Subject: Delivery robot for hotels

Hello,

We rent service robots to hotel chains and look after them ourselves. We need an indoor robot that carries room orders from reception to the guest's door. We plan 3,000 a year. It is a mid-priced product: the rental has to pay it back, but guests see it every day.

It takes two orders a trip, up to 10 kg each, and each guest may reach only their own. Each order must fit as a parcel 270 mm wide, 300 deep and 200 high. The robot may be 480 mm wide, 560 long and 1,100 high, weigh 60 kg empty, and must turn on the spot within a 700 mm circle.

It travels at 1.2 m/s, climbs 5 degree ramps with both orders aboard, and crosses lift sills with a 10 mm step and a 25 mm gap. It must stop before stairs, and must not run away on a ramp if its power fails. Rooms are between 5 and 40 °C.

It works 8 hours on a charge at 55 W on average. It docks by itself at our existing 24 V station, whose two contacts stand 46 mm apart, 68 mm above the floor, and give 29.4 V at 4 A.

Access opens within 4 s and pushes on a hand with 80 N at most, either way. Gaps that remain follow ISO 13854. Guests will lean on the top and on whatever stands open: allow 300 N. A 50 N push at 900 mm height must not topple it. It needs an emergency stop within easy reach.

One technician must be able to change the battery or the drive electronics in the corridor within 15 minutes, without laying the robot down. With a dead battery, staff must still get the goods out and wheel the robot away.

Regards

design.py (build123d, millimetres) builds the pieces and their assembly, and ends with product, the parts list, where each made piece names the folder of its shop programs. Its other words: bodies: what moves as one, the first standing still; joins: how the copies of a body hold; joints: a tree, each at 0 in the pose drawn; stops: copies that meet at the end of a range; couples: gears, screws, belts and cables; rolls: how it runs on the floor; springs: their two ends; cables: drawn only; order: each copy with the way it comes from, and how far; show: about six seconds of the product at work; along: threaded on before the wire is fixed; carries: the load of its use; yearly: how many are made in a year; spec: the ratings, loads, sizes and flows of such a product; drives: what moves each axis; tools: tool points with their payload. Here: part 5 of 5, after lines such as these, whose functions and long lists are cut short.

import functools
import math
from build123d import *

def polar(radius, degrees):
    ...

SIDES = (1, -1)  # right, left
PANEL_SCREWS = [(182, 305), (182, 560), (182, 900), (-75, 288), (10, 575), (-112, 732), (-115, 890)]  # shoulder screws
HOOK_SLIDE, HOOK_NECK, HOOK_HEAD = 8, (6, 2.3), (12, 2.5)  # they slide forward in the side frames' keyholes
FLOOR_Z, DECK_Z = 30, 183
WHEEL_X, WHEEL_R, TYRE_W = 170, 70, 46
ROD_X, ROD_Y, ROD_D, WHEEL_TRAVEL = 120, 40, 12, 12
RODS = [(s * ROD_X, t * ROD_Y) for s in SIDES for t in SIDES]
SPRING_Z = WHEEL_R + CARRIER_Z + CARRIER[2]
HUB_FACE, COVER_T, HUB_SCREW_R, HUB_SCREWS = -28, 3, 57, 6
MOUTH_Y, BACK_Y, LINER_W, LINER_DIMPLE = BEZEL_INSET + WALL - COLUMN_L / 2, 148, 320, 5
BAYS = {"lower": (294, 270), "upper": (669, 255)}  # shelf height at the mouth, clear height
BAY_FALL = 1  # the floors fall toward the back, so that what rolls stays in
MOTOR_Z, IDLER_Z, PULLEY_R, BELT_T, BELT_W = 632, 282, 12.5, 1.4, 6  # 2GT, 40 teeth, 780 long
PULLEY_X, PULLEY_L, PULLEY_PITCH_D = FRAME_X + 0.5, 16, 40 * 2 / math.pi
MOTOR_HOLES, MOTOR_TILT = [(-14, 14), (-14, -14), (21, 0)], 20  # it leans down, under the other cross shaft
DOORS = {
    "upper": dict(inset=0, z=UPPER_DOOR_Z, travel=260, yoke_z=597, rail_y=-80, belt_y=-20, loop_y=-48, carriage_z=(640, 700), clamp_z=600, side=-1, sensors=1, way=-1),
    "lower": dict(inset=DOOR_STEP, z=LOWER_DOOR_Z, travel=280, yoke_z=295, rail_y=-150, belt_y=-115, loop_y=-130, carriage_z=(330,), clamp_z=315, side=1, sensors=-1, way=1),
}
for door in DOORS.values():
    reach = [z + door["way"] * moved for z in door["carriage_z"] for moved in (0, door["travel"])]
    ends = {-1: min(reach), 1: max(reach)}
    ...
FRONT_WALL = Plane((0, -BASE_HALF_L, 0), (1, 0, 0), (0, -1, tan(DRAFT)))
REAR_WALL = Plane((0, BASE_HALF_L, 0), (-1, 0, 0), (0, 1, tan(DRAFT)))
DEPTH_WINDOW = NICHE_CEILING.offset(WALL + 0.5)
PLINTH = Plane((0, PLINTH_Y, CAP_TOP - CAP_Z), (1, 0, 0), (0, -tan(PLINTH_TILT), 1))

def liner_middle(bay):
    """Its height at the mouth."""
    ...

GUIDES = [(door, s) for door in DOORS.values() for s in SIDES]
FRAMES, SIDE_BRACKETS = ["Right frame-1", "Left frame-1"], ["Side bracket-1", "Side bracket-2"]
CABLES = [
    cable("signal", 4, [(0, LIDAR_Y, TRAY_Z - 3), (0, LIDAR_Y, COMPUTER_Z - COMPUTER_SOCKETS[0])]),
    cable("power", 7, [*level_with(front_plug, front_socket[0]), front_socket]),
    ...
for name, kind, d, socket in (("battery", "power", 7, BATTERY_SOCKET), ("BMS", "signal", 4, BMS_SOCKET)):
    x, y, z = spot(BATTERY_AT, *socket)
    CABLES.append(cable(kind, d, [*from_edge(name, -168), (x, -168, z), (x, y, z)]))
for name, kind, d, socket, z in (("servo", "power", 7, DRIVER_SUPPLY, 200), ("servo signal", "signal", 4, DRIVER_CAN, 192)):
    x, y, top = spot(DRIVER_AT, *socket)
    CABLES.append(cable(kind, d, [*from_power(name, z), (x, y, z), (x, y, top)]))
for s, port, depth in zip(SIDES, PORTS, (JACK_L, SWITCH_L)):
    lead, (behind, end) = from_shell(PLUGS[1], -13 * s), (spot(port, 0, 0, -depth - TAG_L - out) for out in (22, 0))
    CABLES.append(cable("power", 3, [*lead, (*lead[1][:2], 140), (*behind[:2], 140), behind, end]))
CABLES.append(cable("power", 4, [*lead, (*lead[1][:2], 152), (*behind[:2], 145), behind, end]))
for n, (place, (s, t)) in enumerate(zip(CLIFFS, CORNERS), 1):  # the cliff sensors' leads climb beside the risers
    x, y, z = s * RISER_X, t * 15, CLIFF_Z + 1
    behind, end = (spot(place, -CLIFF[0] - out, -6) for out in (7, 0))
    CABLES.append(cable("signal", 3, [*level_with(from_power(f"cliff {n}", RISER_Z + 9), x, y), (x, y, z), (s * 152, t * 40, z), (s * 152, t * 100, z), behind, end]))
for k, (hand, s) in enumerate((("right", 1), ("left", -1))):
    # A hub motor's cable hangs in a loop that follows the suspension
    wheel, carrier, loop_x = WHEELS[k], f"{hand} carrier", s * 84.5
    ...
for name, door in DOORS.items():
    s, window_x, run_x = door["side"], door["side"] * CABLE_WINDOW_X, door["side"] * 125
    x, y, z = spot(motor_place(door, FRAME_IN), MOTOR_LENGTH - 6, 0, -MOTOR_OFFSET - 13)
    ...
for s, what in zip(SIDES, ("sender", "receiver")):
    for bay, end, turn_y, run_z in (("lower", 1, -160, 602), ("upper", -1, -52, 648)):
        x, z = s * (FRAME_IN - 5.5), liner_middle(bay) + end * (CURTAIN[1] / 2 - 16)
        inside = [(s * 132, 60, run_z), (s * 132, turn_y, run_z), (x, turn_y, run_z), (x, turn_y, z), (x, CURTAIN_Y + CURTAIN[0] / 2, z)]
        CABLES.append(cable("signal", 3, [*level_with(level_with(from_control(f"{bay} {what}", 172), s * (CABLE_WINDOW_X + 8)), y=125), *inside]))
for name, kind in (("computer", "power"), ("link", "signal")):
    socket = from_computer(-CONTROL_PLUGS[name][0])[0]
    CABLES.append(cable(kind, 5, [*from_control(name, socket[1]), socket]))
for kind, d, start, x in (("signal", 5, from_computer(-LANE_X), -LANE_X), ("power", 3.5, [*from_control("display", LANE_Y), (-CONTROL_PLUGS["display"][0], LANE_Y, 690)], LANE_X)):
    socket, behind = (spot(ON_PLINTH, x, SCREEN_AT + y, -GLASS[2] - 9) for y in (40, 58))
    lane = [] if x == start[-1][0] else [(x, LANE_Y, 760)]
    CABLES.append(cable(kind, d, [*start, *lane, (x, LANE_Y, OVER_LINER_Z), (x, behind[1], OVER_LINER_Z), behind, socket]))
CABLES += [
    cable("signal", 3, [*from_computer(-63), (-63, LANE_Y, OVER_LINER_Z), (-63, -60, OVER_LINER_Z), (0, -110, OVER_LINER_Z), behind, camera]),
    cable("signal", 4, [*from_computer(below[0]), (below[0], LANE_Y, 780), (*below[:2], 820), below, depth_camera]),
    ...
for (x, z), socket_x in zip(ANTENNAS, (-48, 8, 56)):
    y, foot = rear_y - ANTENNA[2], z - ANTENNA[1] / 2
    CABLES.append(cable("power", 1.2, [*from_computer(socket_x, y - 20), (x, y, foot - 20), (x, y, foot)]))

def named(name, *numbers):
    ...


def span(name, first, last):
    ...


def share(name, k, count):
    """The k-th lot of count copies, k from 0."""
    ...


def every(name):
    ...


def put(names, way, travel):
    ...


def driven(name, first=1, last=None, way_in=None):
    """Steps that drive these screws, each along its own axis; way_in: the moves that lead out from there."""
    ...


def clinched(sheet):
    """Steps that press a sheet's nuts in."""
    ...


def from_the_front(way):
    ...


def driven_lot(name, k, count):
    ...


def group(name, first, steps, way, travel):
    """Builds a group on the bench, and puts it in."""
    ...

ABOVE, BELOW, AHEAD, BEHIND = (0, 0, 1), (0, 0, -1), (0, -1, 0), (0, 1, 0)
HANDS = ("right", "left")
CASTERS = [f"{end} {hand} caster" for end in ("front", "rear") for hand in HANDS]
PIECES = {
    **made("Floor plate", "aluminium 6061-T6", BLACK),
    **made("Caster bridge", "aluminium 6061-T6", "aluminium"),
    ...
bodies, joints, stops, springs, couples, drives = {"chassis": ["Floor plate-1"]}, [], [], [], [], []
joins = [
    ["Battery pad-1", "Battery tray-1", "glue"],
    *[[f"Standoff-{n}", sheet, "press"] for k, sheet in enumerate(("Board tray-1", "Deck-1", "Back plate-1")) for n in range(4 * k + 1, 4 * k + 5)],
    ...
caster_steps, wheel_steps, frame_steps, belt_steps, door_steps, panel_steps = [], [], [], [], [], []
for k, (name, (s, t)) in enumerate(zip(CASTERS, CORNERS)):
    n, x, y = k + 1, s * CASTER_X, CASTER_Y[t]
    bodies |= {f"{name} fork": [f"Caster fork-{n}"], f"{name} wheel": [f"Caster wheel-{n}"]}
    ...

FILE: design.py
for k, (hand, s) in enumerate(zip(HANDS, SIDES)):
    n, out, inboard = k + 1, (s, 0, 0), (-s, 0, 0)
    carrier, wheel = f"{hand} carrier", f"{hand} wheel"
    fixed = ("Wheel carrier", "Clamp cap", "Axle", "Key", "Axle grommet", "Stator", "Encoder board", "End screw", "Cover bearing inner", "Hub bearing inner")
    turning = ("Hub", "Circlip", "Hub cap", "Hub cover", "Magnet ring", "Encoder ring", "Tyre", "Cover bearing outer", "Hub bearing outer")
    bodies[carrier] = [f"{piece}-{n}" for piece in fixed] + share("Bush", k, 4) + share("Axle screw", k, 4) + share("Encoder screw", k, 2)
    bodies[wheel] = [f"{piece}-{n}" for piece in turning] + share("Hub screw", k, HUB_SCREWS)
    joins += [[f"{a}-{n}", f"{b}-{n}", how] for a, b, how in (
        ("Stator", "Axle", "press"), ("Cover bearing outer", "Hub cover", "press"), ("Hub bearing outer", "Hub", "press"), ("Magnet ring", "Hub", "glue"), ("Tyre", "Hub", "glue"),
        ("Encoder ring", "Hub cover", "glue"), ("Axle grommet", "Axle", "press"), ("Circlip", "Hub", "snap"), ("Hub cap", "Hub", "press"))]
    joins += [[bush, f"Wheel carrier-{n}", "glue"] for bush in share("Bush", k, 4)]
    joints += [
        {"name": f"{hand} suspension", "type": "slide", "on": "chassis", "moves": carrier, "at": [s * ROD_X, 0, WHEEL_R], "axis": [0, 0, 1],
         "range": [-WHEEL_TRAVEL, WHEEL_TRAVEL], "holds_by": "load"},
        {"name": wheel, "type": "hinge", "on": carrier, "moves": wheel, "at": [s * WHEEL_X, 0, WHEEL_R], "axis": [1, 0, 0]},
    ]
    stops += [
        {"joint": f"{hand} suspension", "at": WHEEL_TRAVEL, "between": [f"Bush-{4 * k + 1}", f"Bump buffer-{2 * k + 1}"]},
        {"joint": f"{hand} suspension", "at": -WHEEL_TRAVEL, "between": [f"Bush-{4 * k + 2}", f"Droop buffer-{2 * k + 1}"]},
    ]
    springs += [{"copy": copy, "from": [carrier, [*rod, SPRING_Z]], "to": ["chassis", [*rod, DECK_Z]]} for copy, rod in zip(share("Spring", k, 2), RODS[2 * k:])]
    # Direct drive: 164 rpm gives 1.2 m/s; the ratings are 15 and 40 kPa of shear in the air gap. The servo holds the robot at rest.
    drives.append({"joint": wheel, "by": [f"Stator-{n}", f"Magnet ring-{n}"], "rated": 4.5, "peak": 12, "speed": 984, "brake": False})
    wheel_steps += group(f"{hand} drive", f"Axle-{n}", [
        put([f"Key-{n}", f"Axle grommet-{n}"], ABOVE, 10),
        *group(f"{hand} stator", f"Stator-{n}", [put(f"Encoder board-{n}", inboard, 15), *driven_lot("Encoder screw", k, 2)], out, 45),
        *group(f"{hand} hub", f"Hub-{n}", [put([f"Hub bearing inner-{n}", f"Hub bearing outer-{n}"], inboard, 55), put(f"Circlip-{n}", inboard, 45),
                                           put(f"Magnet ring-{n}", inboard, 50), put(f"Tyre-{n}", out, 55)], out, 60),
        *group(f"{hand} cover", f"Hub cover-{n}", [put([f"Cover bearing inner-{n}", f"Cover bearing outer-{n}"], out, 15), put(f"Encoder ring-{n}", out, 10)], inboard, 55),
        *driven_lot("Hub screw", k, HUB_SCREWS), *driven_lot("End screw", k, 1), put(f"Hub cap-{n}", out, 8),
        *group(carrier, f"Wheel carrier-{n}", [put(share("Bush", k, 4)[::2], ABOVE, 30), put(share("Bush", k, 4)[1::2], BELOW, 30)], ABOVE, 20),
        put(f"Clamp cap-{n}", BELOW, 15), *driven_lot("Axle screw", k, 4),
    ], ABOVE, 140)

ON_RAIL = [named("Carriage", *numbers) for numbers in ((1, 2), (3, 4), (5,), (6,))]
for k, (name, door) in enumerate(DOORS.items()):
    n, s, way, title = k + 1, door["side"], door["way"], name.capitalize()
    out, inboard, slide, shaft = (s, 0, 0), (-s, 0, 0), f"{name} door", f"{name} pulley"
    clamps, spacers = span(f"{title} belt clamp", 1, 2), span("Arm spacer", 1, 4) if name == "upper" else []
    bodies[slide] = [f"{title} door-1", f"{title} switching edge-1", f"{title} yoke-1", *clamps, *spacers, *ON_RAIL[2 * k], *ON_RAIL[2 * k + 1], *share("Insert", k, 6),
                     *share("Door screw", k, 6), *every(f"{title} arm screw"), *share("Clamp screw", k, 4), *(["Fascia-1"] if name == "upper" else [])]
    bodies[shaft] = [f"Cross shaft-{n}", f"Motor sleeve-{n}", f"Bearing collar-{n}", f"Collar screw-{n}", *share("Pulley", k, 2), *share("Set screw", k, 2)]
    joints += [
        {"name": slide, "type": "slide", "on": "chassis", "moves": slide, "at": [0, door["rail_y"], door["carriage_z"][0]], "axis": [0, 0, way], "range": [0, door["travel"]]},
        {"name": shaft, "type": "hinge", "on": "chassis", "moves": shaft, "at": [0, door["belt_y"], MOTOR_Z], "axis": [1, 0, 0]},
    ]
    shut, wide = [[ON_RAIL[2 * k][end], share("Rail stopper", 2 * k, 2)[end]] for end in (0, -1)][::way]
    if name == "upper":  # its arms land on the door stops as its carriages touch the rubber
        wide = ["Upper yoke-1", "Door stop-1"]
    stops += [{"joint": slide, "at": 0, "between": shut}, {"joint": slide, "at": door["travel"], "between": wide}]
    couples.append({"follows": shaft, "drive": slide, "ratio": -way * math.degrees(2 / PULLEY_PITCH_D), "between": [f"Pulley-{2 * k + 1}", clamps[0]], "belt": f"Belt-{2 * k + 1}"})
    # The motor gives 78 N at the belts and 133 mm/s; its bridge limits the current to 0.7 A, which is 40 N.
    drives.append({"joint": slide, "by": [f"Door motor-{n}", f"Motor sleeve-{n}"], "rated": 40, "peak": 40, "speed": 130, "brake": True})
    belt_steps += [put(f"Cross shaft-{n}", out, 2 * (PULLEY_X + PULLEY_L)), put(f"Collar screw-{n}", ABOVE, 6)]
    for g, (hand, side, clamp) in enumerate(zip(HANDS, SIDES, clamps), 2 * k + 1):
        idler = f"{name} {hand} idler"
        bodies[idler] = [f"Idler-{g}"]
        joints.append({"name": idler, "type": "hinge", "on": "chassis", "moves": idler, "at": [side * PULLEY_X, door["belt_y"], IDLER_Z], "axis": [1, 0, 0]})
        couples.append({"follows": idler, "drive": shaft, "between": [f"Idler-{g}", f"Pulley-{g}"], "belt": f"Belt-{g}"})
        belt_steps += [
            put(f"Pulley-{g}", (side, 0, 0), 25), put(f"Set screw-{g}", ABOVE, 10),
            {"put": [f"Belt-{g}"], "in_place": "wound"},  # the endless belt is hung over pulley and slack idler
            put(clamp, (side, 0, 0), 15),
        ]
    hand = HANDS[SIDES.index(s)]
    frame, other = FRAMES[SIDES.index(s)], 1 - k
    guides = [step for g, (each, side) in enumerate(GUIDES) if side == s for step in (
        put([f"Rail-{g + 1}", *ON_RAIL[g]], out, 20),
        driven_lot("Rail screw", g, 4)[0] | {"aside": dict.fromkeys(ON_RAIL[g], [0, 0, 140 if each["way"] > 0 else -80])}, put(share("Rail stopper", g, 2), out, 10),
        put([f"Idler sleeve-{g + 1}", f"Idler-{g + 1}"], out, 20), *driven_lot("Idler screw", g, 1), put(f"Idler nut-{g + 1}", inboard, 12))]
    joins += [[piece, frame, "press"] for piece in (*share("Stud", other, 2), *share("Lead grommet", k, 2), *share("Guard standoff", SIDES.index(s), 3))]
    frame_steps += group(f"{hand} frame", frame, [
        *clinched(frame), put(share("Stud", other, 2), out, 14), put(share("Guard standoff", SIDES.index(s), 3), inboard, 18),
        put(share("Lead grommet", k, 2), out, 6), *guides,
        put(span("Cliff sensor", 1, 4)[SIDES.index(s)::2], inboard, 30), *driven_lot("Cliff screw", SIDES.index(s), 4),
        put(share("Light curtain", SIDES.index(s), 2), inboard, 10), *driven_lot("Curtain screw", SIDES.index(s), 4),
        put([f"Door motor-{n}", f"Motor sleeve-{n}"], inboard, 30), *driven_lot("Motor screw", k, len(MOTOR_HOLES)),
        put([f"Bearing housing-{other + 1}", f"Bearing collar-{other + 1}"], inboard, 15), put(share("Bearing nut", other, 2), inboard, 10),
        put(share("Limit sensor", k, 2), out, 15), *driven_lot("Sensor screw", k, 2), put(share("Sensor nut", k, 2), inboard, 10),
        put(f"Door stop-{SIDES.index(s) + 1}", out, 30), *driven_lot("Stop screw", SIDES.index(s), 2),
    ], ABOVE, 40)
    door_steps = [
        *[put(spacers[2 * g:2 * g + 2], (side, 0, 0), 20) for g, side in enumerate(SIDES) if spacers],
        {"group": slide, "steps": [{"put": [f"{title} door-1"]}, put(share("Insert", k, 6), BEHIND, 10), put(f"{title} yoke-1", BEHIND, 100),
                                   *driven_lot("Door screw", k, 6), put(f"{title} switching edge-1", (0, 0, -way), 10)]},
        {"put": [f"@{slide}"], "path": [[0, 0, 14 * way], [0, -240, 0]]},
        *driven(f"{title} arm screw"), *driven_lot("Clamp screw", k, 4),
        *([] if spacers else [*(put(f"Slot guard-{g}", (side, 0, 0), 10) for g, side in enumerate(SIDES, 1)), *driven("Guard screw")]),
    ] + door_steps

for k, (hand, s) in enumerate(zip(HANDS, SIDES)):
    panel_steps += [
        {"group": f"{hand} panel", "steps": [{"put": [f"{hand.capitalize()} panel-1"]}, *driven_lot("Panel screw", k, len(PANEL_SCREWS))]},
        {"put": [f"@{hand} panel"], "path": [[0, HOOK_SLIDE, 0], [s * 90, 0, 0]]},
    ]

FACE_OUT, PLINTH_UP = tuple(FRONT_WALL.z_dir), tuple(PLINTH.z_dir)
FACE_IN, PLINTH_DOWN = tuple(-FRONT_WALL.z_dir), tuple(-PLINTH.z_dir)
PORT_OUT, PORT_IN, UP_THE_SHELF = tuple(REAR_WALL.z_dir), tuple(-REAR_WALL.z_dir), (0, *polar(1, 180 - BAY_FALL))
SHELVES = [{"group": f"{bay} shelf", "steps": [{"put": [f"Shelf-{n}"]}, *clinched(f"Shelf-{n}")]} for n, bay in enumerate(BAYS, 1)]
order = [
    {"put": ["Floor plate-1"]},
    put(span("Caster post", 1, 12), ABOVE, 10), *driven_lot("Bridge screw", 0, 12), *caster_steps, *driven_lot("Bridge screw", 1, 12),
    put(span("Guide rod", 1, 4) + span("Deck post", 1, 4), ABOVE, 20), *driven_lot("Post screw", 0, 4), *driven("Rod foot screw"),
    put(span("Droop buffer", 1, 4), ABOVE, 150), *wheel_steps, put(span("Bump buffer", 1, 4), ABOVE, 60), put(span("Spring", 1, 4), ABOVE, 75),
    *group("tray", "Battery tray-1", [*clinched("Battery tray-1"), put("Battery pad-1", AHEAD, 220)], ABOVE, 150), *driven("Tray screw"),
    put("Contact block-1", ABOVE, 30), *driven("Block screw"), put(span("Charge contact", 1, 2), ABOVE, 30), *driven("Contact screw"),
    *group("deck", "Deck-1", [
        *clinched("Deck-1"), put(share("Standoff", 1, 4), BEHIND, 12), put(span("Light board", 1, 2), AHEAD, 15), *driven_lot("Board screw", 1, 4),
        put("Shell socket-1", ABOVE, 10), put("Shell socket-2", BELOW, 10), *driven("Socket screw"),
        *(step for hand, bracket in zip(HANDS, SIDE_BRACKETS) for step in group(f"{hand} bracket", bracket, clinched(bracket), BELOW, 35)), *driven("Bracket screw"),
        put(span("Waist pillar", 1, 4), ABOVE, 20), *driven("Pillar screw", 1, 4), put("Step plate-1", ABOVE, 35), *driven("Step screw")], ABOVE, 150),
    *driven_lot("Post screw", 1, 4), *driven("Rod screw"),
    *group("sill", "Column floor-1", [
        *clinched("Column floor-1"), put(["Riser grommet-1", "Riser grommet-2", "Lead grommet-5"], ABOVE, 6), put("Sill-1", ABOVE, 20), *driven("Sill screw"),
        put([*span("Waist cover", 1, 2), "Lidar-1"], BELOW, 20), *driven("Waist screw"), *driven("Lidar screw")], ABOVE, 50),
    *frame_steps, *driven("Pillar screw", 5, way_in=from_the_front), *driven("Foot screw", way_in=from_the_front),
    *SHELVES, put("@upper shelf", AHEAD, 420), {"put": ["@lower shelf"], "path": [[0, 0, 2], [0, -420, 0]]}, *driven("Shelf screw"),
    *belt_steps,
    *group("back plate", "Back plate-1", [
        *clinched("Back plate-1"), put(share("Standoff", 2, 4), AHEAD, 12), put(["Computer-1", "Control board-1"], BEHIND, 20),
        *driven("Computer screw"), *driven_lot("Board screw", 2, 4),
        *group("depth camera", "Camera bracket-1", [put("Depth camera-1", tuple(-DEPTH_WINDOW.z_dir), 10), *driven("Camera screw")], BEHIND, 10), *driven("Mount screw"),
    ], BEHIND, 100), *driven("Back screw"),
    *group("top plate", "Top plate-1", clinched("Top plate-1"), ABOVE, 25), *driven("Top screw"),
    put(["Lower liner-1", "Upper liner-1"], UP_THE_SHELF, 400), *driven("Liner screw"), put("Bezel-1", AHEAD, 100), *driven("Bezel screw"),
    *group("cap", "Cap-1", [put(["Touch glass-1", "Display-1", "Screen tape-1"], PLINTH_UP, 20), put("Camera-1", PLINTH_DOWN, 20),
                            put("Stop collar-1", PLINTH_UP, 25), put("Stop button-2", PLINTH_UP, 65), put("Button nut-2", PLINTH_DOWN, 45)], ABOVE, 60), *driven("Cap screw"),
    *door_steps,
    put(span("Panel spacer", 1, 6), BEHIND, 15), *panel_steps,
    *group("rear panel", "Rear panel-1", [put(["Fan-1", "Speaker-1", *span("Antenna", 1, 3)], AHEAD, 30),
                                          put("Fan guard-1", AHEAD, 10), *driven("Fan screw"), *driven("Fitting screw")], BEHIND, 50),
    *driven("Rear screw"), put("Fascia-1", AHEAD, 10),
    # What follows goes into the standing robot, and so comes out of it for service
    *group("board tray", "Board tray-1", [
        put(share("Standoff", 0, 4) + span("Stud", 5, 8), BELOW, 14), put(span("Stud", 9, 10), AHEAD, 14),
        put(["Servo driver-1", "Power board-1"], ABOVE, 20), put(span("Driver nut", 1, 4), ABOVE, 10), *driven_lot("Board screw", 0, 4)], AHEAD, 380),
    *driven("Drawer screw"), put("Battery-1", AHEAD, 360), {"put": ["Battery hatch-1"], "path": [[0, -6, 0], [0, 0, 4], [0, -160, 0]]}, *driven("Hatch screw"),
    *group("rear shell", "Rear shell-1", [
        put(named("Sonar", 3, 4), AHEAD, 25), put("Bumper strip-1", BEHIND, 40), put("Shell plug-2", BELOW, 10), *driven_lot("Plug screw", 1, 2),
        put(["Charge jack-1", "Main switch-1", "Brake release-1"], PORT_OUT, 30), put(span("Port nut", 1, 2), PORT_IN, 22)], BEHIND, 200),
    *driven("Shell screw"), *driven("Skirt screw"),
    *group("front shell", "Front shell-1", [
        put(["Right lens-1", "Left lens-1"], AHEAD, 60), put(named("Sonar", 1, 2), BEHIND, 25), put("Shell plug-1", BELOW, 10), *driven_lot("Plug screw", 0, 2),
        *group("button", "Button cup-1", [put("Stop button-1", FACE_OUT, 65), put("Button nut-1", FACE_IN, 45)], FACE_IN, 25),
        put("Port cup-1", AHEAD, 45),
    ], AHEAD, 330), *driven("Side screw"),
]

product = {
    "name": "Hotel delivery robot",
    "yearly": 3000,
    "pieces": PIECES,
    "bodies": bodies,
    "joins": joins,
    "joints": joints,
    "stops": stops,
    "springs": springs,
    "couples": couples,
    "drives": drives,
    "rolls": {"along": [0, 1, 0], "wheels": [[f"{hand} wheel", f"Tyre-{n}"] for n, hand in enumerate(HANDS, 1)]
              + [[f"{name} roll", f"Caster wheel-{n}"] for n, name in enumerate(CASTERS, 1)]},
    "tools": [{"on": f"{bay.capitalize()} liner-1", "at": [0, (MOUTH_Y + BACK_Y) / 2, liner_middle(bay)], "payload_kg": 10} for bay in BAYS],
    "carries": [{"on": [f"{bay.capitalize()} liner-1"], "newtons": 100} for bay in BAYS],
    "cables": CABLES,
    "order": order,
    "show": [
        {"light": True, "seconds": 0.3},
        {"move": {"roll": 600}, "seconds": 1.5},
        {"move": {"upper door": DOORS["upper"]["travel"]}, "seconds": 1.2},
        {"move": {"upper door": 0}, "seconds": 1},
        {"move": {"lower door": DOORS["lower"]["travel"]}, "seconds": 1.2},
        {"move": {"lower door": 0}, "seconds": 1},
    ],
    "spec": {"size": [420, 505, 1015], "grams": 50000, "volts": 24, "watts": 55, "run_hours": 8},
}
